A firm that hires out robot-boxing evenings to clubs, schools and company parties needs a fighting humanoid: a small two-legged, two-armed robot, driven by servos and steered from a hand remote. It walks, side-steps, ducks, punches and kicks in a table-top ring. Strangers use it hard, and it is knocked over in every bout. It comes as a kit that the firm's technicians build and mend with hand tools.

The firm already owns chargers and packs: three-cell lithium polymer, 11.1 V, 1,300 mAh, 72 × 34 × 22 mm, with XT60 plugs. The robot must run on these.

The maker is a small robotics company with a lathe, a mill, printers and an assembly room. Its suppliers cover moulding, casting, sheet metal, rubber, circuit boards and drives.

| Need | Target or limit |
|---|---|
| Yearly volume | 300 |
| Height, legs straight | at most 470 mm |
| Mass with pack | at most 2.2 kg |
| Reach, shoulder to hand | at least 170 mm |
| Load hung from one level arm | 0.2 kg |
| Arm swing through 90° | within 0.5 s |
| Turn at the waist | at least 80° each way |
| Duck from full height | at least 100 mm |
| One-legged stand | held in the fighting crouch |
| Running time, mixed play | 0.5 h a charge |
| Pack change | within 1 min, no tools |
| Falls from standing onto a wooden floor | 20 an evening, nothing bent or broken |
| Emergency stop | one switch on the robot stops every drive; no fall may reach it |
| Replacing any one drive | within 20 min |
| Surroundings | indoors, dry, 5 to 35 °C |
| Radio | 2.4 GHz, EN 300 328 |

---

## What a bout asks of the joints

I plan on 2.1 kg, a weight of 20.6 N. The legs set the drive. With links 60 mm long, leaning 47.5° in the fighting crouch, one leg carrying everything needs 20.6 × 0.060 × sin 47.5° = 0.91 N m. With its links level it needs 1.24 N m. Holding the pelvis level on one leg, with the hip axis 34 mm off centre, takes about 20.6 × 0.034 = 0.70 N m while the other leg hangs. An arm held level with 0.2 kg at 189 mm takes 0.37 N m, plus about 0.1 for itself.

One bus servo covers these, though level links on one leg only briefly: 1.0 N m rated, 2.9 at stall, 270°/s, with a 345:1 metal gear train and ball bearings inside. Using it on every axis means that the firm stocks one spare drive.

## A leg that keeps its own sole level

A leg with separate hip pitch, knee and ankle pitch needs five servos, and all three pitch drives must agree to keep the body upright. I use two parallelograms joined by a knee block. The sole then keeps the pelvis's pitch by geometry, and a leg needs four servos: hip roll, thigh, shin and ankle roll. That saves two servos, about 0.11 kg. With one for the waist and three in each arm, the robot has 15. The price is that the body can't pitch against the sole.

If the front pivots lay straight ahead of the rear ones, each parallelogram would flatten when its links came level. I put them 18 mm ahead and 18 mm further from the knee. The distance between the link lines is then 18 × (sin θ + cos θ), which never falls below 18 mm between upright and level.

## Links, blocks and the knee stop

The thigh or shin servo is itself the rear link, with a 1.5 mm plate on each face. The plates are 22 mm wide and the knee's rear pivots are 22 mm apart, so at full fold the plates meet edge to edge. The servo cases still have 2 mm between them. The robot settles on this stop when power goes, since no servo has a brake; raised arms sink too.

Each roll servo lies across the leg between two folded brackets. The rear one takes the link servo's whole torque as a twist. At stall, across its screw holes, that is 3 × 2,900 / (17.6 × 2.5²) = 79 MPa in 2.5 mm sheet. 5052-H32 yields in shear near 111 MPa, and 2 mm sheet would see 124. Only 3.5 mm lies between case and idler disc, so the two screws there have heads 0.5 mm high.

The front links see most force with the weight on one heel and the links level: 20.6 × (60 + 54.5) / 18 = 131 N. At stall the leg pushes with 2,900 / 60 = 48 N, and the same sum gives about 310 N.

## Twenty-four pivots in thin sheet

Plain holes in 1.5 mm aluminium would wear loose under hire use, and play at the knees becomes sway at the head. Each passive pivot is a flanged MF85 ball bearing. Sheet this thin holds no press fit, so seats are reamed to 8.05 mm and the rings are bonded. A turned brass sleeve lets an M3 screw clamp the inner ring, leaving 0.5 mm between link and plate.

## Feet and side-steps

In the crouch the hips stand 174 mm above the ankles. Leaning 10°, the hip's inward limit, moves the hips 174 × sin 10° = 30 mm sideways. The legs, about half the mass, follow less than halfway on average, so the weight shifts about 21 mm. A foot's inner edge lies 14 mm from the centreline, so the weight comes only about 7 mm inside the foot. The foot is 125 × 86 mm, in 2 mm sheet, on three acetal pads.

## Blows at the waist and shoulders

The waist servo's own bearings carry the chest. A turned acetal ring, 52 mm across, lies between pelvis and chest floor with 0.2 mm of play, so normal running doesn't brake the waist. A blow that tilts the chest by about half a degree lands on the ring's rim instead of bending the output further.

The shoulder pitch servos stand inside the chest and carry the arms overhung. An outer support would widen the chest and obstruct the arms, so side blows reach those servo bearings. That load must still be worked out against the bearings' limit; if it is too high, the shoulder forks need a bearing of their own.

## Arms without fingers

A gripper adds a servo at the end of each arm, where blows land. The hand is a fixed hook instead, cut into two plates on brass posts. A strap over the forearm, held level forwards, rests at the neck, and the wider hand keeps it on; with the arm out sideways the strap must be tied. The upper arm is two identical channels bolted back to back, crosswise.

## Folded sheet at 300 a year

The frame has 27 different pieces. At 300 robots a year, moulds for so many shapes wouldn't earn their keep, and plastic is too weak where space is short. At 25 MPa of usable shear, a plastic rear bracket would need √(3 × 2,900 / (17.6 × 25)) = 4.4 mm, in a 3.5 mm gap.

So the frame is laser-cut, folded and anodised 5052-H32: mostly 1.5 mm, with 2 mm for the feet, arm forks and battery socket's bracket, and 2.5 mm for the rear brackets. The inside bend radius equals the thickness, which keeps this alloy from cracking. The battery tray has walls, recesses and a ramp on one side, so it is printed in PETG.

## Pack, power and stop

The pack slides in from the back over a ramp, between flared walls, against foam. Two thumb screws hold the door, and the XT60 socket faces it. No wire runs to the back or the door.

Fifteen stalled servos draw 15 × 2.7 = 40.5 A. Daisy-chaining a leg would put 10.8 A through 3 A contacts, so each servo has its own fused port and lead. A rocker behind the head feeds only the logic, and the logic holds two power transistors on, in series; switching it off opens both, and either one cuts every drive. At each start the logic turns each on alone, and goes no further if the drives get power. It sits between head and rear edge, out of a fall's reach: a floor lying across both stays about 5 mm off it. The aerial stands beside it, outside the metal.

Looms are held in clips, with slack where they cross the joints. Each thigh servo's own lead crosses its joint without a clip at the plug, which is a weak spot; a clip must be added there. The floor's grommet holes are slit to the edge, so finished leads can be laid in.

## Building and mending

Servos are addressed and centred first. Bearings and sleeves are bonded into the links; blocks, links and knees are bolted up into legs, and the legs hang in the pelvis. The chest floor goes on the waist, then the front with the controller, the top with the shoulder servos and head, the leads, the back, the pack and the door. Arms come last. A servo comes out by its screws and one plug, once any loom clipped to its case is freed. For the waist and shoulder pitch servos the chest must be opened first.

## Verdict against the brief

- **Volume, 300:** suited; no piece needs its own mould. Not costed.
- **Height:** met, 421 mm of at most 470.
- **Mass:** not shown yet. The estimate is 2.1 kg, and the thicker sheet named below adds about 35 g, which leaves under 0.07 kg to the limit of 2.2; to be summed piece by piece and weighed.
- **Reach:** met, 189 mm of at least 170.
- **0.2 kg on a level arm:** met, about 0.5 N m of 1.0 rated.
- **Arm swing:** 90 / 270 = 0.33 s at the servo's 12 V, about 0.36 s at the pack's 11.1 V; to be tested with the arm's inertia.
- **Waist:** the joint turns 90° each way; the looms' slack at both ends is to be tested.
- **Duck:** met, 120 mm of at least 100.
- **One-legged stand:** in the crouch the torque is 0.95 N m of 1.0 rated even at 2.2 kg, but the servos' heat in holding it is to be tested; the balance, about 7 mm inside the foot's edge, is to be tested. Deeper squats on one leg pass the rating and must be brief.
- **Running time:** likely missed, and still to be tested. It allows 2.6 A on average; a hard fight at 20 A would empty the pack in about 4 minutes. Standing in the crouch adds little: four motors of 4.4 ohms each hold 0.46 N m with 0.42 A, and at rest they draw only their heat from the pack, 4 × 0.42² × 4.4 / 11.1 = 0.28 A. That still leaves under 4 minutes of hard fighting in the half hour. Would the firm change packs between bouts?
- **The firm's packs:** they fit the bay, 77 mm wide and 25 mm high. A full stall takes 40.5 / 1.3 = 31C; the firm must still tell us their rating.
- **Pack change, drive change:** to be tested.
- **Hand tools:** enough for the screws, nuts and plugs if we press in the clinch nuts and solder the board; a trial build must confirm it.
- **Walking, punches, kicks:** the model plays punches and side kicks, which are still to be tested on a robot; walking and side-steps are still to be worked out and tested.
- **Falls:** not met, since a fall can stall a servo and so bend the brackets and channels named below; to be tested once they are thicker.
- **Stop:** met, also with one power transistor failed closed: the other still cuts every drive, and the logic refuses the next start. Before a robot leaves us, its stop is tried with each transistor bridged in turn while it runs.
- **Surroundings:** to be tested at 5 and 35 °C. The servo cases are vented, so dust and spilt drinks get in; we must ask the firm to keep drinks off the ring.
- **Radio:** to be tested with the hand remote, which is still to be chosen.

The weakest metal is in the 1.5 mm folded parts when a servo stalls. A simple twist sum gives 232 MPa in the front brackets and up to 248 MPa in the arm channels, both far over yield. It leaves out the support of the clamped faces, but more than twice yield is too much to leave to that: both must go to 2.5 mm, where the sum gives 83 and 89 MPa, at the cost of about 35 g, of low screw heads under the horns, and of drilling the channels' holes after folding, since the thicker bends start 1.5 mm from some of them and would pull them oval. Still to be worked out are the room between the ankles, where the thicker brackets meet as a hip nears its inward limit, and how the heavier arms come to rest when power goes. The model doesn't have the thicker sheet yet, and no robot leaves us without it. A stall test must confirm it. The small pivot bearings belong in the same test, as do the arm forks and forearm plates, which come within a tenth of yield. The legs have no yaw axis, so the robot turns by slipping its feet, and an ankle leans out only 20° before the block nears the sole.

design.py (build123d, millimetres) builds the pieces and their assembly, and ends with product, the parts list, where each made piece names the folder of its shop programs. Its other words: bodies: what moves as one, the first standing still; joins: how the copies of a body hold; joints: a tree, each at 0 in the pose drawn; flexible: thin and springy; loops: pins that close a linkage; cables: drawn only; order: each copy with the way it comes from, and how far; show: about six seconds of the product at work; yearly: how many are made in a year; spec: the ratings, loads, sizes and flows of such a product; drives: what moves each axis; tools: tool points with their payload; balances: it walks, flies, swims or balances. Part 1 of 3:

FILE: design.py
"""Fighting humanoid: 15 bus servos in a frame of folded, blue anodised sheet, on double parallelogram legs."""

from collections import defaultdict
from math import cos, radians, sin, tan

from build123d import *


# Sheet and holes
T, THICK = 1.5, 2  # the frame; feet and arm forks, which take the blows. Bends have one thickness as their inner radius
HEAVY = 2.5
SETBACK = 2 * T  # from a square corner to the start of its bend
RELIEF = 1.5
M2, M2_CLEAR, M3, M3_CLEAR = 2, 2.2, 3, 3.2
CLINCH_HOLE, CLINCH_EDGE = 4.2, 4  # for self-clinching nuts M2 and M3
LEAD_IN = 0.3  # chamfers

# Servo, in its own frame: z is the output, x runs along the case
SERVO_W, SERVO_H = 20, 40
SERVO_NEAR, SERVO_FAR = 10, 30.5  # the case's ends, from the output
FACE = SERVO_H / 2
HOLE_Y, HOLE_BACK, HOLE_IDLER, HOLE_MID, HOLE_END = 7.5, -7.5, 12, 20.5, 27.5
CASE_THREAD = 6
MID_PAIR, END_PAIR, BACK_PAIR, IDLER_PAIR = ([(x, HOLE_Y), (x, -HOLE_Y)] for x in (HOLE_MID, HOLE_END, HOLE_BACK, HOLE_IDLER))
HORN_SIDE = [*MID_PAIR, (HOLE_END, 0)]
IDLER_SIDE = [*IDLER_PAIR, *END_PAIR]
COLLAR_D, GEAR_COVER_D, GEAR_COVER_X = 11, 7.5, 13
KEYHOLE_W, KEYHOLE_END = 12.5, 17.5  # cut-out for the collar and the gear cover
SPLINE_D, SPLINE_ROOT, SPLINE_TEETH, OUTPUT_SEAT = 5.9, 5.4, 25, 8  # standard 25T output
STUB_D, STUB_END = 5, 25.6  # carries the idler
HORN_D, HORN_HUB, HORN_T, HORN_PCD, HORN_HOLES = 20, 9, 2.5, 14, 8
HORN_FACE = 26  # horn and idler, from the middle of the case
HORN_WEB, HORN_WINDOW = 1, 8  # web under the centre screw; hole round its head
IDLER_FLOAT = 0.4  # each way on its stub: pushed home it lets a fork slip on that is folded 0.3 narrow, and the screws draw it out to the fork
SPAN = HORN_FACE + T  # half the width over a fork
SOCKET_X, SOCKET_Z, SOCKET_DEPTH, LABEL_DEPTH = 5, -12, 4, 0.3
PLUG_L, PLUG_W, PLUG_H, PLUG_KEY = 10, 4, 5.5, 0.8  # 5264 three-pin housing
PIN_PITCH, PIN_D, PIN_L = 2.5, 0.7, 3
GRIP = 0.02  # of a plug in its socket, and of a horn on its spline
CLIP_L, CLIP_W, CLIP_WALL = 6, 8, 1  # clips take the pull of moving leads off their plugs
CLIP_BORES = {"Cable clip": (5, 1.7), "Loom clip": (6.4, 6)}  # for one flat lead, and for up to five
CLIP_ALONG, CLIP_ACROSS = (24.5, SOCKET_Z, (1, 0, 0)), (SOCKET_X, 10, (0, 0, 1))  # on a case's side: x, z, and the way the lead leaves
LOOM_HIP, LOOM_LINK, LOOM_SHOULDER = (19, -14, (0, 0, 1)), (18, 12, (1, 0, 0)), (26, 12, (0, 0, 1))  # the same for looms

# Passive pivots: flanged ball bearing MF85 on a sleeve
BEARING_BORE, BEARING_D, BEARING_W, BEARING_FLANGE_D, BEARING_FLANGE_T, BEARING_RACE = 5, 8, 2, 9.2, 0.6, 6.4
PLAY = 0.5  # between a link and the plate that it swings on
BEARING_SEAT, SLEEVE_D = 8.05, 4.97  # slip fits: both rings are bonded with retaining compound, since sheet this thin holds no press fit
SLEEVE_L, SLEEVE_FLANGE_D, SLEEVE_BORE = 2.5, 6, 3.1  # it ends 0.1 inside the bearing, so that screw and washer clamp the inner ring
WASHER_D, WASHER_T = 6, 0.5  # ISO 7092 M3
SLEEVE_FLANGE_T = PLAY + T + BEARING_FLANGE_T - BEARING_W

# Legs
HIP_X, LEG_X = 34, 44  # roll axes; middle of the leg
LINK, STAGGER, EYE_R = 60, 18, 6  # the front pivots lie STAGGER ahead of the rear ones, and as far off in height
FRONT_Y, FRONT_RISE = -10, 17.5  # a block's front pivot, from its roll axis
REAR_Y, REAR_RISE = FRONT_Y + STAGGER, FRONT_RISE + STAGGER
REAR_BASE_W = 22  # leaves a thickness of metal beside the rear bracket's screws
BAR_W, BAR_X = 11, HORN_FACE - PLAY - T  # BAR_X: inner face, from the middle of the leg
WEB_L, WEB_FACE, WEB_FLANGE, WEB_SCREW, WEB_PITCH, WEB_SLOT = 20, 6.5, 9.5, 5.5, 15, (30, 4.5)
PLATE_START, PLATE_WAIST, PLATE_WINDOW, PLATE_HOLE = 7, 33, 8.5, 45
KNEE_GAP, KNEE_EDGE, KNEE_X = 22, 5, FACE + T + PLAY  # between the rear pivots; metal round a pivot; inner face
PLATE_EDGE = KNEE_GAP / 2  # the knee's stop: at full fold the plates of thigh and shin meet edge to edge, with 2 left between the servos
KNEE_H, KNEE_FLANGE, KNEE_PITCH, KNEE_WINDOW, KNEE_SLOT = 39, 9, 29, 24, (18, 5)
PAD_T, PAD_W, PAD_MIDDLE_W = 5, 16, 20
ANKLE_Z = 28.5
FOOT_L, FOOT_IN, FOOT_OUT, FOOT_WAIST, FOOT_R, FOOT_SCREW = 125, -20, 66, 60, 4, 4  # x from the ankle's roll axis
FOOT_SLOT, FOOT_SLOT_Y = (46, 6), 43
UPRIGHT_OUT, UPRIGHT_SLOPE = 40, 35

# Pelvis
PELVIS_W, PELVIS_DROP, PELVIS_FLARE, PELVIS_CROTCH, PELVIS_LOBE = 60, 53, 27.5, 50.5, 9.5  # heights from its top
PELVIS_WINDOW_W, PELVIS_WINDOW_H, PELVIS_H = 23, 43.5, 60.5
PELVIS_FLANGE, PELVIS_BOLT_X, PELVIS_BOLT_Y = 27, 26.5, (10.5, 19)
RING_D, RING_BORE, RING_RECESS_D, RING_RECESS_H, RING_CHAMFER = 52, 20.4, 47, 0.5, 0.4
RING_PLAY = 0.2  # under the chest floor, so that thick sheet or a low horn doesn't clamp the ring and brake the waist
RING_H = HORN_FACE - FACE - 2 * T - RING_PLAY  # the floor comes down on its rim when a blow or a fall tilts the chest

# Chest; heights from the underside of its floor
CHEST_Y, CHEST_DEPTH, CHEST_H = -4, 84, 81
CHEST_CORNER, CHEST_BOTTOM, SLANT = (62, 42.5), (52, 3.5), 10
CHEST_NOTCH = (42, 15)
CHEST_WINDOW = [(12, 71.5), (21, 71.5), (27.5, 65.5), (46, 65.5), (50.5, 41), (47, 28.5), (26, 28.5), (20.5, 22), (9.5, 22), (9.5, 29), (21.5, 41), (21.5, 62)]
CHEST_DIAMOND = [(0, 66), (-10.5, 57), (-10.5, 45.5), (0, 35.5), (10.5, 45.5), (10.5, 57)]
CHEEK_DEPTH, CHEEK_START = 29, 3.5
DECK_W, DECK_INSIDE = 102, CHEST_DEPTH / 2 - T  # top and floor
TOP_FLANGE, FLOOR_FLANGE, FLOOR_SCREW, PANEL_SCREW_X = 9, 12, 7.5, (23.5, 48.5)
TOP_SCREW = 6.5
MOUTH_W, MOUTH_TOP = 80, 68  # the opening in the back, through which the pack slides and the hand reaches its plug
BACK_FLANGE_W = (DECK_W - MOUTH_W) / 2
DOOR = [(42, 3.5), (42, 12), (53, 12), (53, 28.5), (28, 28.5), (21, 35.5), (21, 71)]  # its left half
DOOR_SCREW, THUMB_HEAD, THUMB_L = (46.5, 20.5), (12, 2.5), 6  # DIN 653 M3
FLOOR_HOLE, FLOOR_HOLE_D = (38, -30), 4
FLOOR_CABLE, GROMMET_HOLE, GROMMET_LIP, CABLE_SLIT = (44, 20.5), 12, 2, 5  # standard 12 x 8 grommet, split; finished leads are laid in from the floor's edge
TONGUE_W, STAY_END, HEAD_SCREW = 24, 6, (11, 6)
POST_D, POST_THREAD, POST_CHEST, POST_ARM, POST_BOARD = 3.5, 6, 25, 20, 6
BATTERY_Y, POST_PITCH, LID = -2, (96, 24), (104, 32, 2)
BATTERY, BATTERY_LEADS, BALANCE_PLUG = (72, 34, 22), 29, (12.4, 7.5, 5.7)  # the leads leave its rear face so far from the middle; JST XH, four pins
BAY_W, TRAY_T, TRAY_WALL, TRAY_WALL_H = 77, 2, 3, 12  # the bay is as high as the posts, and takes 3S packs to 76 x 36 x 24
TRAY_STOP, TRAY_FLARE, TRAY_RAMP = 24, (2, 6), (4, 1.4)  # the front stops' inner ends; lead-ins of the side walls and of the floor
FOAM_PAD, FOAM_SQUEEZE, BUFFER = (14, 10, 3), 1, (36, 32, 12)  # the pack is clamped between two pads and the door's buffer, which is squeezed by 9
SHIELD_D, SHIELD_T = 25, 0.4  # a film flush in the tray, between the waist screws and the soft pack
THERMISTOR, THERMISTOR_X, LOOM_LID = (4, 18, 0.6), 20, (34, 10.2)  # the film lies flush in the tray, under the pack
BOARD_Z, BOARD_PITCH, COVER, SPACER_L = 47, (60, 44.5), (66, 52, 2), 4
INLET_Y, INLET_Z, INLET_BASE = 13.5, 60, (30, 10)  # the bracket's rear face, from the middle of the chest; the socket's height
XT60, XT60_PITCH, XT60_NOSE, XT60_GRIP = (15.6, 8.2), 7.2, 7.5, 12  # standard XT60 plug
INLET_FLANGE, INLET_SHROUD, INLET_SCREWS, INLET_DEPTH = (34, 16, 4), (18, 11, 3), 25, 10  # standard XT60E-M panel socket
SWITCH_ON, AERIAL_ON = (30, 27), (0, 20)  # on the chest's top, from its middle: between the head and the rear edge, where no fall reaches them
SWITCH_CUT, SWITCH_RIM, SWITCH_DEPTH, SWITCH_TILT = (19.2, 13), (21, 15, 2), 12.5, 10
SWITCH_TAB, SWITCH_TABS = 7.5, (0, 7)
AERIAL_D, AERIAL_H, AERIAL_STUD = 8, 28, (6, 6)  # M6

# Controller; places on the board, whose parts face the robot's back
BOARD, BOARD_R, LAMP, HEADER, HEADER_ROWS, HEADER_PITCH = (78, 60, 1.6), 2, (35, -4), (-27.5, -3), 10, 2.54
PORT_GRID, PORT_LOW, PORT_SIZE = (15.2, 6.5), -15, (11.2, 6, 6)  # 5267 headers, one for each servo
PORT_ROWS = [("left thigh", "waist", "right thigh"), ("left hip roll", "left shin", "right hip roll"), ("left elbow", "right shin", "right elbow"),
             ("left shoulder roll", "left ankle roll", "right shoulder roll"), ("left shoulder pitch", "right ankle roll", "right shoulder pitch")]
PORTS = {joint: ((k - 1) * PORT_GRID[0], PORT_LOW + row * PORT_GRID[1]) for row, names in enumerate(PORT_ROWS) for k, joint in enumerate(names)}
SIGNALS, SIGNAL_PITCH, SIGNAL_SIZE = {"switch": (-22, 26.5), "thermistor": (-34.5, -13)}, 2, (5.9, 4.5, 6)  # JST PH
SUPPLY_PADS, RADIO, RADIO_H = (0, 26), (29.5, 9), 4
LEAD_D, POWER_D, SIGNAL_D, COAX_D = 1.5, 3.5, 1.2, 1.1  # thickness of the flat three-wire leads, 22 AWG; silicone 14 AWG; 24 AWG
LEAD_BEND = 5.3  # out of a plug

# Head; y from the middle of the chest
HEAD_W, HEAD_FRONT, HEAD_BASE = 50, -23.5, (-20, 12)
HEAD_SIDE = [(HEAD_BASE[1], SETBACK), (HEAD_BASE[1], 8), (3, 15), (3, 20.5), (15, 35), (16, 42.5), (-18, 42), (-22, 37), (-22, 18), (-26, 14), (-26, 8), (HEAD_BASE[0], 5), (HEAD_BASE[0], SETBACK)]
HEAD_WINDOW = [(-1, 31.5), (-13, 31.5), (-13, 17.5), (-5, 17.5)]
FACE_BOTTOM, FACE_TOP, FACE_FLANGE, FACE_SCREW, FACE_SCREW_Z = 4, 36.5, 10.5, 7, (11, 32.5)
VISOR, VISOR_Z, MOUTH, MOUTH_Z = (27, 6.5), 20, (20, 3), 8.5

# Arms
SHOULDER_X, SHOULDER_DROP = 92, 7  # roll axis; below the chest's top
SHOULDER_REACH, ELBOW_REACH, FORK_BASE_W = 25.5, 23.5, 25  # from an axis to the back of its fork
CHANNEL_REACH, CHANNEL_GRID = 37, 10  # from a servo's output to the back of its channel; the bolts' pitch and the elbow's offset
CHANNEL_PLAY = 0.2  # a channel is so much wider inside than its servo
FOREARM_L, FOREARM_OUT, FOREARM_IN, FOREARM_FLANGE, FOREARM_BOLT = 91.5, 20, -23, 8.5, (11, 6)
FOREARM_NECK, HOOK_IN, HOOK_L = (4, -69.5), -6, 10
FOREARM_WINDOW = [(-11, -12.5), (-1, -38.5), (11, -38.5), (11, -12.5)]
HOOK_WINDOW = [(4, -82.5), (13, -82.5), (13, -76)]
FOREARM_POSTS = [(17, -37.5), (17, -57), (17, -88.5), (-3, -88.5)]
FOREARM_HOLES, FORK_HOLE_X = [(17, -17.5), (-14, -17.5), (0.5, -47.5), (17, -77)], 17  # spare holes
FOREARM_HALF = POST_ARM / 2 + T

# The stance, in degrees: links from upright; shoulder pitch, shoulder roll and elbow of each arm
CROUCH = 47.5
ARM_POSE = {"left": (-5, 1.5, 42), "right": (0, -2, 50)}

REACH, DROP = LINK * sin(radians(CROUCH)), LINK * cos(radians(CROUCH))
KNEE_Y, KNEE_Z = REAR_Y - REACH, ANKLE_Z + REAR_RISE + DROP + KNEE_GAP / 2
HIP_Z = 2 * KNEE_Z - ANKLE_Z
WAIST_Z = HIP_Z + PELVIS_DROP - 2 * T - FACE
CHEST_Z = WAIST_Z + HORN_FACE
TOP_Z = CHEST_Z + CHEST_H
PITCH_SERVO = SHOULDER_REACH + HORN_FACE  # from the roll axis in to the middle of the pitch servo


def shoulder_wall(inward, depth):
    """Where a wall square to the pitch axis, so far in from the roll axis, meets the level so deep under the chest's top: its x, and the way down it to the axis."""
    a = radians(SLANT)
    down = (SHOULDER_DROP + inward * sin(a) - depth) / cos(a)
    return SHOULDER_X - inward * cos(a) - down * sin(a), down


def four(x, y):
    return [(x, y), (-x, y), (-x, -y), (x, -y)]


def on_horn(*angles):
    return [(HORN_PCD / 2 * cos(radians(a)), HORN_PCD / 2 * sin(radians(a))) for a in angles]


ALL_ROUND = range(0, 360, 360 // HORN_HOLES)
DIAGONAL, NEAR_THREE, FAR_THREE = (45, 135, 225, 315), (-90, 0, 90), (90, 180, 270)  # horn holes that take screws; 0 is toward the fork's base
UP = (Align.CENTER, Align.CENTER, Align.MIN)
DOWN = (Align.CENTER, Align.CENTER, Align.MAX)


# ---- Features that the sheet pieces share. Each base lies on z = 0, and its flanges fold up.

def setback(angle=90, t=T):
    return 2 * t * tan(radians(angle / 2))


def fold(x, y, heading, width, angle=90, t=T):
    """Adds a bend whose outer corner is at (x, y) and faces heading. Gives the flange's outer plane, with y up the flange from that corner."""
    out, up, a = Vector(cos(radians(heading)), sin(radians(heading))), Vector(0, 0, 1), radians(angle)
    along, start = out.cross(up), Vector(x, y) - out * setback(angle, t)
    with BuildSketch(Plane(start + up * (t / 2), x_dir=along, z_dir=out)) as section:
        Rectangle(width, t)
    revolve(section.sketch, Axis(start + up * (2 * t), along), angle)
    return Plane((x, y, 0), x_dir=along, z_dir=up * cos(a) - out * sin(a))


def holes(points, d=M2_CLEAR):
    with Locations(*points):
        Circle(d / 2, mode=Mode.SUBTRACT)


def panel(x0, x1, y0, y1, r=0, mode=Mode.ADD):
    with Locations(((x0 + x1) / 2, (y0 + y1) / 2)):
        RectangleRounded(x1 - x0, y1 - y0, r, mode=mode) if r else Rectangle(x1 - x0, y1 - y0, mode=mode)


def outline(points, r=0, mode=Mode.ADD):
    """A polygon with corners of radius r."""
    with BuildSketch() as shape:
        Polygon(*points, align=None)
        if r:
            fillet(shape.vertices(), r)
    add(shape.sketch, mode=mode)


def flange(width, height, r=2, angle=90):
    """A plain flange with its two free corners rounded."""
    with BuildSketch() as shape:
        panel(-width / 2, width / 2, setback(angle), height)
        fillet(shape.vertices().group_by(Axis.Y)[-1], r)
    add(shape.sketch)


def slot(x, y, size, angle=0):
    with Locations((x, y)):
        SlotOverall(*size, rotation=angle, mode=Mode.SUBTRACT)


def horn_holes(x, y, angles=ALL_ROUND):
    """Mates with a round 25T horn: eight holes and the window for the centre screw."""
    holes([(x + u, y + v) for u, v in on_horn(*angles)])
    holes([(x, y)], HORN_WINDOW)


def half_horn(x, y, base):
    """The open end of an arm that covers half a horn; base is the direction in which the arm runs."""
    with Locations(*[(x + u, y + v) for u, v in on_horn(base - 90, base + 90)]):
        Circle((HORN_D - HORN_PCD) / 2)
    holes([(x, y)], HORN_WINDOW)
    holes([(x + u, y + v) for u, v in on_horn(*range(base - 90, base + 91, 360 // HORN_HOLES))])


def keyhole(at):
    """Clears the collar and gear cover of a servo whose output is at this place of the sketch."""
    with Locations(at):
        panel(-KEYHOLE_W / 2, KEYHOLE_END, -KEYHOLE_W / 2, KEYHOLE_W / 2, 4, Mode.SUBTRACT)


def servo_holes(at, pattern):
    with Locations(at):
        holes(pattern)


def mirrored(part):
    with BuildPart() as other:
        mirror(part, about=Plane.YZ)
    return other.part


# ---- Legs

ROLL_SERVO = Pos(HIP_X - LEG_X, 0)  # in a block bracket: x outboard, y toward the knee
EDGE = SERVO_W / 2


def block_sides(t):
    """Inboard and outboard."""
    return Plane.YZ.offset(-HORN_FACE - t), Plane.YZ.offset(HORN_FACE)


def make_front_bracket_a():
    pivot = FACE + T + FRONT_Y
    with BuildPart() as bracket:
        with BuildSketch():
            Rectangle(2 * (SPAN - SETBACK), SERVO_W)
            keyhole(ROLL_SERVO)
            servo_holes(ROLL_SERVO, HORN_SIDE + BACK_PAIR)
        extrude(amount=T)
        fold(SPAN, 0, 0, SERVO_W)
        fold(-SPAN, 0, 180, SERVO_W)
        with BuildSketch(*block_sides(T)) as ear:
            panel(-EDGE, EDGE, SETBACK, pivot + 7.5)
            panel(EDGE, FRONT_RISE + 6.5, pivot - 7.5, pivot + 7.5)
            fillet(ear.vertices().group_by(Axis.X)[-1], 6)
            fillet(ear.vertices().group_by(Axis.X)[0].sort_by(Axis.Y)[-1], 5)
            holes([(FRONT_RISE, pivot)], M3_CLEAR)
        extrude(amount=T)
    return bracket.part


def make_front_bracket_b():
    return mirrored(make_front_bracket_a())


def make_rear_bracket_a():
    axis, span, flat = FACE + HEAVY - REAR_Y, HORN_FACE + HEAVY, HORN_FACE - HEAVY
    edge = [(flat, EDGE), (flat - 2 * HEAVY, REAR_BASE_W / 2), (2 * HEAVY - flat, REAR_BASE_W / 2), (-flat, EDGE)]
    with BuildPart() as bracket:
        with BuildSketch():
            outline(edge + [(-x, -y) for x, y in edge])
            with Locations(ROLL_SERVO):
                Circle(HORN_HUB / 2 + 0.5, mode=Mode.SUBTRACT)
            servo_holes(ROLL_SERVO, IDLER_SIDE + BACK_PAIR)  # the last pair takes the link servo's torque, close to its arm
        extrude(amount=HEAVY)
        fold(span, 0, 0, SERVO_W, t=HEAVY)
        fold(-span, 0, 180, SERVO_W, t=HEAVY)
        for side, driven in zip(block_sides(HEAVY), (True, False)):
            with BuildSketch(side) as arm:
                panel(-EDGE, EDGE, 2 * HEAVY, axis + HORN_D / 2)
                panel(EDGE, REAR_RISE, axis - HORN_D / 2, axis + HORN_D / 2)
                fillet(arm.vertices().group_by(Axis.X)[0].sort_by(Axis.Y)[-1], 5)
                holes([(FRONT_RISE, axis)])
                if driven:
                    half_horn(REAR_RISE, axis, 180)
                else:
                    with Locations((REAR_RISE, axis)):
                        Circle(HORN_D / 2)
                    horn_holes(REAR_RISE, axis)
            extrude(amount=HEAVY)
    return bracket.part


def make_rear_bracket_b():
    return mirrored(make_rear_bracket_a())


WEB_OFFSET = WEB_FACE - WEB_SCREW  # the web's screws, ahead of the pivots' line


def seat_mouths(part):
    return [edge for edge in part.edges().filter_by(GeomType.CIRCLE) if abs(edge.radius - BEARING_SEAT / 2) < 1e-4]


def make_link_bar():
    eyes = [(-LINK / 2, 0), (LINK / 2, 0)]
    with BuildPart() as bar:
        with BuildSketch():
            Rectangle(LINK, BAR_W)
            with Locations(*eyes):
                Circle(EYE_R)
            holes(eyes, BEARING_SEAT)  # seats for MF85 bearings
            holes([(-WEB_PITCH / 2, WEB_OFFSET), (WEB_PITCH / 2, WEB_OFFSET)])
        extrude(amount=T)
        chamfer(seat_mouths(bar), LEAD_IN)  # its two bearings go in from opposite faces
    return bar.part


def make_link_web():
    with BuildPart() as web:
        with BuildSketch():
            Rectangle(2 * (BAR_X - SETBACK), WEB_L)
            slot(0, 0, WEB_SLOT)
        extrude(amount=T)
        with BuildSketch(fold(BAR_X, 0, 0, WEB_L), fold(-BAR_X, 0, 180, WEB_L)):
            flange(WEB_L, WEB_FLANGE)
            holes([(-WEB_PITCH / 2, WEB_SCREW), (WEB_PITCH / 2, WEB_SCREW)])
        extrude(amount=T)
    return web.part


def rear_link_plate(window_x, pattern):
    """Makes a servo into a rear link: x runs from the servo's output to the knee."""
    with BuildPart() as plate:
        with BuildSketch() as shape:
            Polygon((PLATE_START, -PLATE_EDGE), (PLATE_WAIST, -PLATE_EDGE), (LINK, -EYE_R), (LINK, EYE_R), (PLATE_WAIST, PLATE_EDGE), (PLATE_START, PLATE_EDGE), align=None)
            fillet(shape.vertices().group_by(Axis.X)[0], 3)
            with Locations((LINK, 0)):
                Circle(EYE_R)
            holes([(LINK, 0)], BEARING_SEAT)  # seat for an MF85 bearing
            with Locations((window_x, 0)):
                RectangleRounded(PLATE_WINDOW, PLATE_WINDOW, 1.5, mode=Mode.SUBTRACT)
            holes([*pattern, (PLATE_HOLE, 0)])
        extrude(amount=T)
        chamfer(ShapeList(seat_mouths(plate)).sort_by(Axis.Z)[0], LEAD_IN)
    return plate.part


def make_horn_plate():
    return rear_link_plate(GEAR_COVER_X, HORN_SIDE + IDLER_SIDE)


def make_idler_plate():
    return rear_link_plate((HOLE_IDLER + HOLE_END) / 2, IDLER_SIDE + MID_PAIR)


KNEE_SCREWS = [(STAGGER, KNEE_PITCH / 2), (STAGGER, -KNEE_PITCH / 2)]  # x forward from the rear pivots


def make_knee_side():
    rear, front = KNEE_GAP / 2, KNEE_GAP / 2 + STAGGER
    pivots = [(0, rear), (0, -rear), (STAGGER, -front), (STAGGER, front)]
    with BuildPart() as side:
        with BuildSketch():
            Polygon(*pivots, align=None)
            offset(amount=KNEE_EDGE)
            holes(pivots, M3_CLEAR)
            holes([*KNEE_SCREWS, (0, 0), (STAGGER, 0)])
            slot(STAGGER / 2, 0, KNEE_SLOT, 90)
        extrude(amount=T)
    return side.part


def make_knee_front():
    with BuildPart() as front:
        with BuildSketch():
            Rectangle(2 * (KNEE_X - SETBACK), KNEE_H)
            with BuildSketch(mode=Mode.SUBTRACT) as window:
                Rectangle(KNEE_WINDOW, KNEE_WINDOW)
                chamfer(window.vertices(), 5.5)
                fillet(window.vertices(), 6)
        extrude(amount=T)
        with BuildSketch(fold(KNEE_X, 0, 0, KNEE_H), fold(-KNEE_X, 0, 180, KNEE_H)):
            flange(KNEE_H, KNEE_FLANGE)
            holes([(y, KNEE_EDGE) for _, y in KNEE_SCREWS])
        extrude(amount=T)
    return front.part


PAD_Y, PAD_SCREW_Y = (FOOT_L - PAD_W) / 2, FOOT_L / 2 - FOOT_SCREW
END_PAD_SCREWS = [(x, PAD_SCREW_Y - PAD_Y) for x in (FOOT_IN + FOOT_SCREW, FOOT_OUT - FOOT_SCREW)]
MIDDLE_PAD_SCREWS = [(x, 0) for x in (FOOT_IN + FOOT_SCREW, FOOT_WAIST - FOOT_SCREW)]
SOLE_SCREWS = [(x, way * PAD_SCREW_Y) for x, _ in END_PAD_SCREWS for way in (1, -1)] + MIDDLE_PAD_SCREWS


def make_foot():
    """x runs outboard from the roll axis; the two uprights fold out of the window between them."""
    axis, root, lobe, a = ANKLE_Z - PAD_T, HORN_FACE + 2 * THICK, (HORN_D - HORN_PCD) / 2, radians(UPRIGHT_SLOPE)
    inner, shoulder = -HORN_D / 2, (HORN_PCD / 2 + lobe * sin(a), axis + lobe * cos(a))
    with BuildPart() as foot:
        with BuildSketch() as sole:
            panel(FOOT_IN, FOOT_OUT, -FOOT_L / 2, FOOT_L / 2, FOOT_R)
            with BuildSketch(mode=Mode.SUBTRACT):  # hollow outer edge
                with BuildLine():
                    ends = (FOOT_OUT, PAD_W / 2 - FOOT_L / 2), (FOOT_OUT, FOOT_L / 2 - PAD_W / 2)
                    ThreePointArc(ends[0], (FOOT_WAIST, 0), ends[1])
                    Line(*ends)
                make_face()
            panel(inner, UPRIGHT_OUT, -root, root, mode=Mode.SUBTRACT)
            for x in (inner - THICK / 2, UPRIGHT_OUT + THICK / 2):  # bend reliefs
                slot(x, 0, (2 * (root + THICK), THICK), 90)
            for way in (1, -1):
                slot((FOOT_IN + FOOT_OUT) / 2, way * FOOT_SLOT_Y, FOOT_SLOT)
            holes(SOLE_SCREWS)
        extrude(amount=THICK)
        for way in (1, -1):
            fold((inner + UPRIGHT_OUT) / 2, way * HORN_FACE, -90 * way, UPRIGHT_OUT - inner, t=THICK)
        with BuildSketch(Plane.XZ.offset(HORN_FACE), Plane.XZ.offset(-HORN_FACE - THICK)):
            Polygon((inner, 2 * THICK), (UPRIGHT_OUT, 2 * THICK), (UPRIGHT_OUT, shoulder[1] - (UPRIGHT_OUT - shoulder[0]) * tan(a)), shoulder, (HORN_PCD / 2, axis), (inner, axis), align=None)
            half_horn(0, axis, 270)
        extrude(amount=THICK)
    return foot.part


def sole_pad(outer, width, screws):
    with BuildPart() as pad:
        with BuildSketch():
            panel(FOOT_IN, outer, -width / 2, width / 2, FOOT_R)
            holes(screws, M2)
        extrude(amount=PAD_T)
    return pad.part


def make_end_pad():
    return sole_pad(FOOT_OUT, PAD_W, END_PAD_SCREWS)


def make_middle_pad():
    return sole_pad(FOOT_WAIST, PAD_MIDDLE_W, MIDDLE_PAD_SCREWS)


def make_pivot_sleeve():
    with BuildPart() as sleeve:
        Cylinder(SLEEVE_D / 2, SLEEVE_L, align=UP)
        chamfer(sleeve.edges().sort_by(Axis.Z)[-1], LEAD_IN)
        Cylinder(SLEEVE_FLANGE_D / 2, SLEEVE_FLANGE_T, align=UP)
        Hole(SLEEVE_BORE / 2)
    return sleeve.part


# ---- Pelvis

def make_pelvis_half():
    """Serves in front and behind. y is the height from its top; the waist servo's far end stands out through the window."""
    half, window = PELVIS_W / 2, PELVIS_WINDOW_W / 2
    hip, middle = Vector(HIP_X, -PELVIS_DROP), (half + window) / 2
    flare, arch = (hip + Vector(PELVIS_LOBE, 0).rotate(Axis.Z, a) for a in (30, 243))  # where the edges leave a lobe
    with BuildPart() as pelvis:
        with BuildSketch() as plate:
            Polygon((0, -SETBACK), (half, -SETBACK), (half, -PELVIS_FLARE), flare, hip, arch, (window, -PELVIS_CROTCH), (0, -PELVIS_CROTCH), align=None)
            fillet([v for v in plate.vertices() if (v.X, -v.Y) in ((half, PELVIS_FLARE), (window, PELVIS_CROTCH))], 10)
            with Locations(hip):
                Circle(PELVIS_LOBE)
            panel(0, PELVIS_W, -PELVIS_H, 0, mode=Mode.INTERSECT)
            horn_holes(hip.X, hip.Y, [a for a in ALL_ROUND if a != 270])
            mirror(about=Plane.YZ)
            panel(-window, window, -PELVIS_WINDOW_H, 0, 1, Mode.SUBTRACT)
        extrude(amount=T)
        for way in (1, -1):
            with BuildSketch(fold(way * middle, 0, 90, half - window)):
                flange(half - window, PELVIS_FLANGE)
                holes([(way * (PELVIS_BOLT_X - middle), SPAN - y) for y in PELVIS_BOLT_Y])
            extrude(amount=T)
    return pelvis.part


def make_waist_plate():
    """In the waist servo's frame: x runs forward."""
    with BuildPart() as plate:
        with BuildSketch():
            RectangleRounded(2 * (SPAN - SETBACK), PELVIS_W, 2)
            panel(0, SERVO_FAR + 0.5, -EDGE - 0.5, EDGE + 0.5, 2)
            keyhole(Pos())
            holes(HORN_SIDE + BACK_PAIR + END_PAIR)
            holes([p for x in PELVIS_BOLT_Y for p in four(x, PELVIS_BOLT_X)])
        extrude(amount=T)
    return plate.part


def make_thrust_ring():
    with BuildPart() as ring:
        Cylinder(RING_D / 2, RING_H, align=UP)
        chamfer(ring.edges().filter_by(GeomType.CIRCLE).sort_by(Axis.Z)[-1], RING_CHAMFER)
        Cylinder(RING_RECESS_D / 2, RING_RECESS_H, align=UP, mode=Mode.SUBTRACT)  # clears the servo's screws
        Hole(RING_BORE / 2)
    return ring.part


# ---- Chest and head

FLOOR_SCREWS = [(way * x, FLOOR_SCREW) for x in PANEL_SCREW_X for way in (1, -1)]
TOP_SCREWS = [(way * PANEL_SCREW_X[0], CHEST_H - TOP_SCREW) for way in (1, -1)]
BACK_SCREWS = [(way * (DECK_W - BACK_FLANGE_W) / 2, FLOOR_SCREW) for way in (1, -1)]
DOOR_SCREWS = [(way * DOOR_SCREW[0], DOOR_SCREW[1]) for way in (1, -1)]
INLET_HOLES = [(way * INLET_SCREWS / 2, 0) for way in (1, -1)]
BOARD_HOLES = four(BOARD_PITCH[0] / 2, BOARD_PITCH[1] / 2)
POST_HOLES = four(POST_PITCH[0] / 2, POST_PITCH[1] / 2)
GROMMETS = [(way * FLOOR_CABLE[0], FLOOR_CABLE[1]) for way in (1, -1)]


def chest_panel(front):
    """y is the height over the floor; a cheek folds in from each slanted upper edge."""
    a = radians(SLANT)
    side = lambda inward, up: (CHEST_CORNER[0] - inward * cos(a) - up * sin(a), CHEST_CORNER[1] - inward * sin(a) + up * cos(a))
    top = (CHEST_H - CHEST_CORNER[1] + SETBACK * sin(a)) / cos(a)
    cheek, (x, y) = top - CHEEK_START, side(0, (top + CHEEK_START) / 2)
    with BuildPart() as chest:
        with BuildSketch():
            Polygon((0, CHEST_BOTTOM[1]), CHEST_BOTTOM, CHEST_CORNER, side(0, CHEEK_START - RELIEF), side(SETBACK + 1, CHEEK_START - RELIEF),
                    side(SETBACK + 1, CHEEK_START), side(SETBACK, CHEEK_START), side(SETBACK, top), (0, CHEST_H), align=None)
            if front:
                outline(CHEST_WINDOW, 0.8, Mode.SUBTRACT)
                holes([(19, 43), (19, 59.5)], 2.5)
                for way in (1, -1):
                    slot(BOARD_PITCH[0] / 2, BOARD_Z + way * BOARD_PITCH[1] / 2, (5.5, 2.4), -30 * way)
            else:
                outline([(-RELIEF, MOUTH_TOP), (PANEL_SCREW_X[0], MOUTH_TOP), *CHEST_WINDOW[2:6], (MOUTH_W / 2, CHEST_WINDOW[5][1]), (MOUTH_W / 2, 0), (-RELIEF, 0)], 0.8, Mode.SUBTRACT)
                holes([DOOR_SCREW], CLINCH_HOLE)
            mirror(about=Plane.YZ)
            holes(TOP_SCREWS + (FLOOR_SCREWS if front else BACK_SCREWS))
            if front:
                panel(-CHEST_NOTCH[0] / 2, CHEST_NOTCH[0] / 2, -CHEST_NOTCH[1], CHEST_NOTCH[1], 3, Mode.SUBTRACT)
                outline(CHEST_DIAMOND, 0.8, Mode.SUBTRACT)
        extrude(amount=T)
        with BuildSketch(fold(x, y, SLANT, cheek), fold(-x, y, 180 - SLANT, cheek)):
            flange(cheek, CHEEK_DEPTH)
            panel(-11, 11, 12.5, CHEEK_DEPTH - 3, 2, Mode.SUBTRACT)
        extrude(amount=T)
    return chest.part


def make_chest_front():
    return chest_panel(True)


def make_chest_back():
    return chest_panel(False)


def make_battery_door():
    """y is the height over the floor. It lies on the back, guards the pack and its plug, and ties the back's two legs together."""
    with BuildPart() as door:
        with BuildSketch():
            outline(DOOR + [(-x, y) for x, y in reversed(DOOR)], 2)
            holes(DOOR_SCREWS, M3_CLEAR)
        extrude(amount=T)
    return door.part


def make_chest_top():
    """Upside down; its two tongues carry the shoulder pitch servos."""
    angle, (corner, axis) = 90 - SLANT, shoulder_wall(PITCH_SERVO - FACE - T, 0)
    servo = Pos(0, axis) * Rot(0, 0, 90)
    with BuildPart() as top:
        with BuildSketch():
            Rectangle(DECK_W, 2 * (DECK_INSIDE - SETBACK))
            Rectangle(2 * (corner - setback(angle)), TONGUE_W)
            holes(four(*HEAD_SCREW))
            for way in (1, -1):  # vents
                slot(way * 38, 22, (16, 6))
            with Locations((SWITCH_ON[0], -SWITCH_ON[1])):  # standard 19.2 x 13 rocker cut-out
                Rectangle(*SWITCH_CUT, mode=Mode.SUBTRACT)
            holes([(AERIAL_ON[0], -AERIAL_ON[1])], AERIAL_STUD[0] + 0.4)
        extrude(amount=T)
        with BuildSketch(fold(0, DECK_INSIDE, 90, DECK_W), fold(0, -DECK_INSIDE, 270, DECK_W)):
            flange(DECK_W, TOP_FLANGE)
            with Locations(*[(x, TOP_SCREW) for x, _ in TOP_SCREWS]):
                Circle(CLINCH_EDGE)
                Circle(CLINCH_HOLE / 2, mode=Mode.SUBTRACT)
            panel(-DECK_W / 2, DECK_W / 2, 0, SETBACK, mode=Mode.SUBTRACT)
        extrude(amount=T)
        with BuildSketch(fold(corner, 0, 0, TONGUE_W, angle), fold(-corner, 0, 180, TONGUE_W, angle)):
            flange(TONGUE_W, axis + SERVO_FAR, 3, angle)
            keyhole(servo)
            servo_holes(servo, HORN_SIDE)
        extrude(amount=T)
    return top.part


def make_shoulder_stay():
    angle, (corner, axis) = 90 - SLANT, shoulder_wall(PITCH_SERVO + FACE, T)
    with BuildPart() as stay:
        with BuildSketch() as base:
            panel(STAY_END, corner - setback(angle), -EDGE, EDGE)
            fillet(base.vertices().group_by(Axis.X)[0], 2)
            holes([(x, y) for x, y in four(*HEAD_SCREW) if x > 0])
        extrude(amount=T)
        with BuildSketch(fold(corner, 0, 0, SERVO_W, angle)):
            flange(SERVO_W, axis + SERVO_FAR, angle=angle)
            holes([(0, axis)], STUB_D + 1)
            servo_holes(Pos(0, axis) * Rot(0, 0, 90), IDLER_SIDE)
        extrude(amount=T)
    return stay.part


def make_inlet_bracket():
    """Upside down, like the stays: it hangs on the head's bolts and holds the battery socket toward the door."""
    drop, neck, side, slit = CHEST_H - 2 * T - INLET_Z, INLET_BASE[0] / 2, INLET_FLANGE[0] / 2 + THICK, INLET_SHROUD[0] / 2 + 0.2
    top, end = drop - INLET_SHROUD[1] / 2 - 0.5, drop + INLET_FLANGE[1] / 2
    leg = [(neck, 2 * THICK), (neck, top - side + neck), (side, top), (side, end - THICK), (side - THICK, end), (slit + 1, end), (slit, end - 1), (slit, top)]
    with BuildPart() as bracket:
        with BuildSketch() as base:
            panel(-INLET_BASE[0] / 2, INLET_BASE[0] / 2, 2 * THICK - INLET_Y, INLET_BASE[1])
            fillet(base.vertices().group_by(Axis.Y)[-1], 2)
            holes(four(*HEAD_SCREW))
        extrude(amount=THICK)
        with BuildSketch(fold(0, -INLET_Y, 270, INLET_BASE[0], t=THICK)):  # open below, to drop over the wired socket
            outline(leg + [(-x, y) for x, y in reversed(leg)])
            holes([(x, drop) for x, _ in INLET_HOLES], M3_CLEAR)
        extrude(amount=THICK)
    return bracket.part


def make_chest_floor():
    """About the waist axis."""
    notch, flat = CHEST_NOTCH[0] / 2, DECK_INSIDE - SETBACK
    width, middle = DECK_W / 2 - notch, (DECK_W / 2 + notch) / 2
    with BuildPart() as floor:
        with BuildSketch():
            with Locations((0, CHEST_Y)):
                Rectangle(DECK_W, 2 * flat)
                with Locations((0, -flat)):
                    RectangleRounded(2 * notch, 13, 2, mode=Mode.SUBTRACT)
            horn_holes(0, 0)
            holes([(x, y + BATTERY_Y) for x, y in POST_HOLES])
            holes(GROMMETS, GROMMET_HOLE)
            with Locations(*[(way * DECK_W / 2, FLOOR_CABLE[1]) for way in (1, -1)]):
                Rectangle(GROMMET_HOLE, CABLE_SLIT, mode=Mode.SUBTRACT)
            holes([(way * FLOOR_HOLE[0], FLOOR_HOLE[1]) for way in (1, -1)], FLOOR_HOLE_D)
        extrude(amount=T)
        with BuildSketch(*[fold(way * middle, CHEST_Y - DECK_INSIDE, 270, width) for way in (1, -1)]):
            flange(width, FLOOR_FLANGE)
            holes([(screw - middle, FLOOR_SCREW) for screw in PANEL_SCREW_X])
        extrude(amount=T)
        with BuildSketch(*[fold(x, CHEST_Y + DECK_INSIDE, 90, BACK_FLANGE_W) for x, _ in BACK_SCREWS]):
            flange(BACK_FLANGE_W, FLOOR_FLANGE)
            holes([(0, FLOOR_SCREW)], CLINCH_HOLE)
        extrude(amount=T)
    return floor.part


FACE_SCREWS = [(HEAD_FRONT + FACE_SCREW, z) for z in FACE_SCREW_Z]


def make_head_frame():
    with BuildPart() as head:
        with BuildSketch():
            panel(SETBACK - HEAD_W / 2, HEAD_W / 2 - SETBACK, *HEAD_BASE)
            holes(four(*HEAD_SCREW))
        extrude(amount=T)
        for way in (1, -1):
            fold(way * HEAD_W / 2, sum(HEAD_BASE) / 2, 90 - 90 * way, HEAD_BASE[1] - HEAD_BASE[0])
        with BuildSketch(Plane.YZ.offset(-HEAD_W / 2), Plane.YZ.offset(HEAD_W / 2 - T)) as side:
            Polygon(*HEAD_SIDE, align=None)
            fillet([v for v in side.vertices() if v.Y > 2 * SETBACK], 1.5)
            outline(HEAD_WINDOW, 1, Mode.SUBTRACT)
            holes(FACE_SCREWS)
        extrude(amount=T)
    return head.part


def make_head_face():
    """y is the height over the chest's top."""
    half, height, middle = HEAD_W / 2 - T, FACE_TOP - FACE_BOTTOM, (FACE_TOP + FACE_BOTTOM) / 2
    with BuildPart() as face:
        with BuildSketch():
            panel(SETBACK - half, half - SETBACK, FACE_BOTTOM, FACE_TOP)
            slot(0, VISOR_Z, VISOR)
            slot(0, MOUTH_Z, MOUTH)
        extrude(amount=T)
        for way in (1, -1):
            with BuildSketch(fold(way * half, middle, 90 - 90 * way, height)):
                flange(height, FACE_FLANGE)
                holes([(way * (middle - z), FACE_SCREW) for z in FACE_SCREW_Z])
            extrude(amount=T)
    return face.part


def make_battery_plate():
    with BuildPart() as plate:
        with BuildSketch():
            RectangleRounded(*LID[:2], 3)
            holes(POST_HOLES)
        extrude(amount=LID[2])
    return plate.part


def make_battery_pad():
    """Soft foam on each front stop of the tray. Drawn as cut."""
    with BuildPart() as pad:
        with BuildSketch():
            RectangleRounded(*FOAM_PAD[:2], 1)
        extrude(amount=FOAM_PAD[2])
    return pad.part


STOP_Y = FOAM_SQUEEZE - FOAM_PAD[2] - BATTERY[1] / 2  # the face of the tray's front stops, from the middle of the pack


def make_battery_tray():
    """Clamped to the floor under the four posts. It carries the soft pack over the waist screws, and is open in front, where a finger pushes the pack out."""
    side, front, rear = BAY_W / 2, STOP_Y - TRAY_WALL, CHEST_Y + DECK_INSIDE - SETBACK - BATTERY_Y
    apron, mouth = FLOOR_CABLE[0] - GROMMET_HOLE / 2 - GROMMET_LIP - 1, LID[1] / 2 - 2
    with BuildPart() as tray:
        with BuildSketch():
            panel(-DECK_W / 2, DECK_W / 2, front, LID[1] / 2, 3)
            panel(-apron, apron, 0, rear, 2)
            holes([(x, y - BATTERY_Y) for x, y in GROMMETS], GROMMET_HOLE + 2 * GROMMET_LIP + 0.4)
            holes([(0, -BATTERY_Y)], HORN_D)  # round the waist screws
            holes(POST_HOLES, M2_CLEAR + 0.2)
        extrude(amount=TRAY_T)
        with BuildSketch(Plane.YZ):  # ramp
            Polygon((rear - TRAY_RAMP[0], TRAY_T), (rear, TRAY_T - TRAY_RAMP[1]), (rear, TRAY_T), align=None)
        extrude(amount=apron, both=True, mode=Mode.SUBTRACT)
        with BuildSketch(Plane.XY.offset(TRAY_T)):  # front stops, and side walls that flare toward the door
            Polygon((TRAY_STOP, front), (side + TRAY_WALL, front), (side + TRAY_WALL, mouth), (side + TRAY_FLARE[0], mouth), (side, mouth - TRAY_FLARE[1]), (side, STOP_Y), (TRAY_STOP, STOP_Y), align=None)
            mirror(about=Plane.YZ)
        extrude(amount=TRAY_WALL_H)
        with Locations((0, -BATTERY_Y, TRAY_T)):
            Cylinder(SHIELD_D / 2 + 0.3, SHIELD_T, align=DOWN, mode=Mode.SUBTRACT)
        with Locations((THERMISTOR_X, front, TRAY_T)):
            Box(THERMISTOR[0] + 1, THERMISTOR[1] + 0.5, THERMISTOR[2], align=(Align.CENTER, Align.MIN, Align.MAX), mode=Mode.SUBTRACT)
    return tray.part


def make_battery_buffer():
    """Stuck to the door, it pushes the pack home. Drawn as cut."""
    with BuildPart() as buffer:
        with BuildSketch():
            RectangleRounded(*BUFFER[:2], 1)
        extrude(amount=BUFFER[2])
    return buffer.part


def make_controller_cover():
    with BuildPart() as cover:
        with BuildSketch():
            RectangleRounded(*COVER[:2], 2)
            holes(BOARD_HOLES)
            with Locations(HEADER):
                RectangleRounded(3 * HEADER_PITCH - 1, (HEADER_ROWS + 1) * HEADER_PITCH, 1, mode=Mode.SUBTRACT)
        extrude(amount=COVER[2])
    return cover.part


def make_controller_board():
    with BuildPart() as board:
        with BuildSketch():
            RectangleRounded(*BOARD[:2], BOARD_R)
            holes(BOARD_HOLES)
            for centres, grid, d in (([SUPPLY_PADS], (XT60_PITCH, 0, 2, 1), 3), (SIGNALS.values(), (SIGNAL_PITCH, 0, 2, 1), 0.75), (PORTS.values(), (PIN_PITCH, 0, 3, 1), 0.85)):
                with Locations(*centres), GridLocations(*grid):
                    Circle(d / 2, mode=Mode.SUBTRACT)
        extrude(amount=BOARD[2])
    return board.part


# ---- Arms

def fork(reach, bolted):
    span = HORN_FACE + THICK
    with BuildPart() as part:
        with BuildSketch():
            RectangleRounded(2 * (span - 2 * THICK), FORK_BASE_W, 2)
            horn_holes(0, 0)
            if bolted:
                holes([*four(*FOREARM_BOLT), (FORK_HOLE_X, 0), (-FORK_HOLE_X, 0)])
        extrude(amount=THICK)
        with BuildSketch(fold(span, 0, 0, HORN_D, t=THICK), fold(-span, 0, 180, HORN_D, t=THICK)):
            panel(-HORN_D / 2, HORN_D / 2, 2 * THICK, reach)
            half_horn(0, reach, 270)
        extrude(amount=THICK)
    return part.part


def make_shoulder_fork():
    return fork(SHOULDER_REACH, False)


def make_elbow_fork():
    return fork(ELBOW_REACH, True)


CHANNEL_FACE = FACE + CHANNEL_PLAY / 2 + T


def make_arm_channel():
    """Grips the far end of a servo; two are bolted back to back, crosswise."""
    with BuildPart() as channel:
        with BuildSketch():
            Rectangle(2 * (CHANNEL_FACE - SETBACK), SERVO_W)
            with GridLocations(CHANNEL_GRID, CHANNEL_GRID, 4, 2):
                Circle(M2_CLEAR / 2, mode=Mode.SUBTRACT)
        extrude(amount=T)
        with BuildSketch(fold(CHANNEL_FACE, 0, 0, SERVO_W), fold(-CHANNEL_FACE, 0, 180, SERVO_W)):
            flange(SERVO_W, CHANNEL_REACH - KEYHOLE_END)
            servo_holes(Pos(0, CHANNEL_REACH) * Rot(0, 0, -90), HORN_SIDE + END_PAIR)
        extrude(amount=T)
    return channel.part


def make_forearm_plate_a():
    """x runs outboard, and the hook lies toward -y."""
    middle = (FOREARM_OUT + FOREARM_IN) / 2
    with BuildPart() as plate:
        with BuildSketch() as shape:
            Polygon((FOREARM_OUT, -SETBACK), (FOREARM_IN, -SETBACK), (FOREARM_IN, -2 * SETBACK), FOREARM_NECK, (HOOK_IN, HOOK_L - FOREARM_L),
                    (HOOK_IN, -FOREARM_L), (FOREARM_OUT, -FOREARM_L), align=None)
            fillet([v for v in shape.vertices() if v.Y < -SETBACK], 2)
            outline(FOREARM_WINDOW, 1, Mode.SUBTRACT)
            outline(HOOK_WINDOW, 0.8, Mode.SUBTRACT)
            holes(FOREARM_POSTS + FOREARM_HOLES)
        extrude(amount=T)
        with BuildSketch(fold(middle, 0, 90, FOREARM_OUT - FOREARM_IN)):
            flange(FOREARM_OUT - FOREARM_IN, FOREARM_FLANGE)
            holes([(way * FOREARM_BOLT[0] - middle, FOREARM_HALF - FOREARM_BOLT[1]) for way in (1, -1)])
        extrude(amount=T)
    return plate.part


def make_forearm_plate_b():
    return mirrored(make_forearm_plate_a())


# ---- Bought parts

def keyed_socket(mouth):
    """Sinks a socket for a 5264 plug, with its three pins, into the plane mouth. The key lies toward -y."""
    with BuildSketch(mouth) as pocket:
        Rectangle(PLUG_L, PLUG_W)
        Rectangle(PLUG_L / 2, PLUG_W / 2 + PLUG_KEY, align=(Align.CENTER, Align.MAX))
    extrude(pocket.sketch, -SOCKET_DEPTH, mode=Mode.SUBTRACT)
    with Locations(mouth.offset(-SOCKET_DEPTH)), GridLocations(PIN_PITCH, 0, 3, 1):
        Cylinder(PIN_D / 2, PIN_L, align=UP)

def make_servo_case():
    length, middle = SERVO_NEAR + SERVO_FAR, (SERVO_FAR - SERVO_NEAR) / 2
    with BuildPart() as case:
        with BuildSketch(Plane.XY.offset(-FACE)):
            panel(-SERVO_NEAR, SERVO_FAR, -EDGE, EDGE, 1.2)
        extrude(amount=SERVO_H)
        chamfer([edge for face in case.faces().filter_by(Axis.Z) for edge in face.edges()], LEAD_IN)
        with BuildSketch(Plane.XY.offset(8.5), Plane.XY.offset(-9.3)):  # seams of the three-part case
            with Locations((middle, 0)):
                Rectangle(length + 2, SERVO_W + 2)
                RectangleRounded(length - 0.6, SERVO_W - 0.6, 0.9, mode=Mode.SUBTRACT)
        extrude(amount=0.4, mode=Mode.SUBTRACT)
        with BuildSketch(Plane.XY.offset(FACE)):
            Circle(COLLAR_D / 2)
            with Locations((GEAR_COVER_X, 0)):
                Circle(GEAR_COVER_D / 2)
                Circle(0.8, mode=Mode.SUBTRACT)
        extrude(amount=T)
        with Locations((0, 0, -FACE)):
            Cylinder(STUB_D / 2, STUB_END - FACE, align=DOWN)
        for way in (1, -1):
            side = Plane.XZ.offset(way * EDGE)
            with BuildSketch(side):  # label recess
                panel(-6, 14, -8, 7)
            extrude(amount=-way * LABEL_DEPTH, mode=Mode.SUBTRACT)
            with BuildSketch(side):  # vents
                with Locations((HOLE_MID, 0)):
                    with GridLocations(3.4, 5, 3, 3):
                        Rectangle(1.6, 3.4)
            extrude(amount=-way * 1.2, mode=Mode.SUBTRACT)
            keyed_socket(Plane((SOCKET_X, way * EDGE, SOCKET_Z), x_dir=(-way, 0, 0), z_dir=(0, way, 0)))
        with Locations((0, 0, FACE + T)):
            Cylinder(SPLINE_D / 2 + 0.05, OUTPUT_SEAT, align=DOWN, mode=Mode.SUBTRACT)
        with Locations(*[(x, y, FACE) for x, y in HORN_SIDE + BACK_PAIR]):
            Cylinder(M2 / 2, CASE_THREAD, align=DOWN, mode=Mode.SUBTRACT)
        with Locations(*[(x, y, FACE) for x, y in END_PAIR]):  # wells of the case's own screws
            Cylinder(1.5, 2, align=DOWN, mode=Mode.SUBTRACT)
        with Locations(*[(x, y, -FACE) for x, y in IDLER_SIDE + BACK_PAIR]):
            Cylinder(M2 / 2, CASE_THREAD, align=UP, mode=Mode.SUBTRACT)
        with Locations((0, 0, -STUB_END)):
            Cylinder(M3 / 2, OUTPUT_SEAT, align=UP, mode=Mode.SUBTRACT)
    return case.part


def spline(less=0):
    with BuildSketch() as teeth:
        Polygon(*[Vector(((SPLINE_ROOT if k % 2 else SPLINE_D) - less) / 2, 0).rotate(Axis.Z, k * 180 / SPLINE_TEETH) for k in range(2 * SPLINE_TEETH)], align=None)
    return teeth.sketch


SPLINE_TOP = HORN_FACE - HORN_WEB


def make_servo_output():
    with BuildPart() as output:
        with Locations((0, 0, FACE + T)):
            Cylinder(SPLINE_D / 2, OUTPUT_SEAT - 0.1, align=DOWN)
        extrude(Pos(0, 0, FACE + T) * spline(), SPLINE_TOP - FACE - T)
        with Locations((0, 0, SPLINE_TOP)):
            Cylinder(M3 / 2, OUTPUT_SEAT - 1, align=DOWN, mode=Mode.SUBTRACT)
    return output.part


def servo_disc(hub_start, bore):
    with BuildPart() as disc:
        with Locations((0, 0, HORN_FACE)):
            Cylinder(HORN_D / 2, HORN_T, align=DOWN)
            chamfer(disc.edges().filter_by(GeomType.CIRCLE), 0.5)  # leads a fork on
            Cylinder(HORN_HUB / 2, HORN_FACE - hub_start, align=DOWN)
            Hole(bore / 2)
            with PolarLocations(HORN_PCD / 2, HORN_HOLES):
                Hole(M2 / 2)
    return disc.part


def make_horn():
    with BuildPart() as horn:
        add(servo_disc(FACE + T + 0.2, M3_CLEAR))
        extrude(Pos(0, 0, FACE) * spline(GRIP), SPLINE_TOP - FACE, mode=Mode.SUBTRACT)
    return horn.part


def make_idler():
    with BuildPart() as idler:
        add(servo_disc(FACE + IDLER_FLOAT, STUB_D + 0.1))
        with Locations((0, 0, STUB_END - IDLER_FLOAT)):
            Cylinder(HORN_WINDOW / 2 - 0.5, T, align=UP, mode=Mode.SUBTRACT)
    return idler.part


def make_servo_plug():
    with BuildPart() as plug:
        Box(PLUG_L + GRIP, PLUG_W + GRIP, PLUG_H, align=UP)
        Box(PLUG_L / 2, PLUG_W / 2 + PLUG_KEY, PLUG_H, align=(Align.CENTER, Align.MAX, Align.MIN))
        with GridLocations(PIN_PITCH, 0, 3, 1):
            Cylinder(PIN_D / 2, PIN_L + 0.5, align=UP, mode=Mode.SUBTRACT)
    return plug.part


def make_bearing_outer():  # balls and raceways are left out
    with BuildPart() as ring:
        Cylinder(BEARING_D / 2, BEARING_W, align=UP)
        with Locations((0, 0, BEARING_W)):
            Cylinder(BEARING_FLANGE_D / 2, BEARING_FLANGE_T, align=DOWN)
        Hole(BEARING_RACE / 2)
    return ring.part


def tube(d, bore, length):
    with BuildPart() as part:
        Cylinder(d / 2, length, align=UP)
        Hole(bore / 2)
    return part.part


def make_bearing_inner():
    return tube(BEARING_RACE - 0.1, BEARING_BORE, BEARING_W)


def make_spacer():
    return tube(4, M2_CLEAR, SPACER_L)


def make_washer():
    return tube(WASHER_D, M3_CLEAR, WASHER_T)


def make_post(length):
    with BuildPart() as post:
        Cylinder(POST_D / 2, length, align=UP)
        Cylinder(M2 / 2, POST_THREAD, align=UP, mode=Mode.SUBTRACT)
        with Locations((0, 0, length)):
            Cylinder(M2 / 2, POST_THREAD, align=DOWN, mode=Mode.SUBTRACT)
    return post.part


def make_screw(d, length):
    head_d, head_h = {M2: (4, 1.6), M3: (5.6, 2.4)}[d]  # ISO 7045
    with BuildPart() as screw:
        Cylinder(head_d / 2, head_h, align=UP)
        chamfer(screw.edges().sort_by(Axis.Z)[-1], head_h / 2)
        Cylinder(d / 2, length, align=DOWN)
        with BuildSketch(Plane.XY.offset(head_h)):
            Rectangle(d, d / 4)
            Rectangle(d / 4, d)
        extrude(amount=-head_h / 2, mode=Mode.SUBTRACT)
    return screw.part


def make_low_screw():  # its head passes under the idler
    with BuildPart() as screw:
        Cylinder(2, 0.5, align=UP)
        Cylinder(M2 / 2, 8, align=DOWN)
        with BuildSketch(Plane.XY.offset(0.5)):
            RegularPolygon(0.7, 6)
        extrude(amount=-1, mode=Mode.SUBTRACT)
    return screw.part


def make_thumb_screw():  # without its knurl
    with BuildPart() as screw:
        Cylinder(THUMB_HEAD[0] / 2, THUMB_HEAD[1], align=UP)
        chamfer(screw.edges().filter_by(GeomType.CIRCLE), LEAD_IN)
        Cylinder(M3 / 2, THUMB_L, align=DOWN)
    return screw.part


def make_nut(d, flats, height, collar=0):
    with BuildPart() as nut:
        with BuildSketch():
            RegularPolygon(flats / 2, 6, major_radius=False)
        extrude(amount=height)
        if collar:
            Cylinder(flats / 2 - 0.15, height + collar, align=UP)
        Hole(d / 2)
    return nut.part


def make_clinch_nut(d):
    with BuildPart() as nut:
        Cylinder(3.15, 1.5, align=UP)
        Cylinder((CLINCH_HOLE + GRIP) / 2, 0.9, align=DOWN)
        Hole(d / 2)
    return nut.part


def make_grommet():
    with BuildPart() as grommet:
        with Locations((0, 0, GROMMET_LIP / 2), (0, 0, -T - GROMMET_LIP / 2)):
            Cylinder(GROMMET_HOLE / 2 + GROMMET_LIP, GROMMET_LIP)
        fillet(grommet.edges().filter_by(GeomType.CIRCLE), 0.8)
        Cylinder(GROMMET_HOLE / 2, T, align=DOWN)
        Hole(GROMMET_HOLE / 2 - GROMMET_LIP)
        Box(GROMMET_HOLE, 0.3, GROMMET_HOLE, align=(Align.MIN, Align.CENTER, Align.CENTER), mode=Mode.SUBTRACT)  # split, to go round the leads
    return grommet.part


def make_clip(kind):
    width, height = CLIP_BORES[kind]
    with BuildPart() as clip:
        Box(CLIP_L, CLIP_W, height + 2 * CLIP_WALL, align=UP)
        with Locations((0, 0, CLIP_WALL)):
            Box(CLIP_L, width, height, align=UP, mode=Mode.SUBTRACT)
            Box(CLIP_L, LEAD_D - 0.3, height + CLIP_WALL, align=UP, mode=Mode.SUBTRACT)
    return clip.part


BALANCE_AT = Pos(-BATTERY_LEADS, BATTERY[1] / 2, BALANCE_PLUG[2])


def make_battery():
    with BuildPart() as pack:
        Box(*BATTERY, align=UP)
        fillet(pack.edges().filter_by(Axis.X), 2)
        with Locations(BALANCE_AT):  # its balance plug, for the charger, is tucked against it
            Box(*BALANCE_PLUG, align=(Align.CENTER, Align.MIN, Align.CENTER))
    return pack.part


def make_pack_shield():
    with BuildPart() as film:
        Cylinder(SHIELD_D / 2, SHIELD_T, align=DOWN)
    return film.part


def make_thermistor():
    with BuildPart() as film:
        Box(*THERMISTOR, align=(Align.CENTER, Align.MIN, Align.CENTER))
    return film.part


def make_lamp():  # without its two legs
    with BuildPart() as lamp:
        Cylinder(1.5, 5.1, align=UP)
        fillet(lamp.edges().sort_by(Axis.Z)[-1], 1.4)
        Cylinder(1.9, 1, align=UP)
    return lamp.part
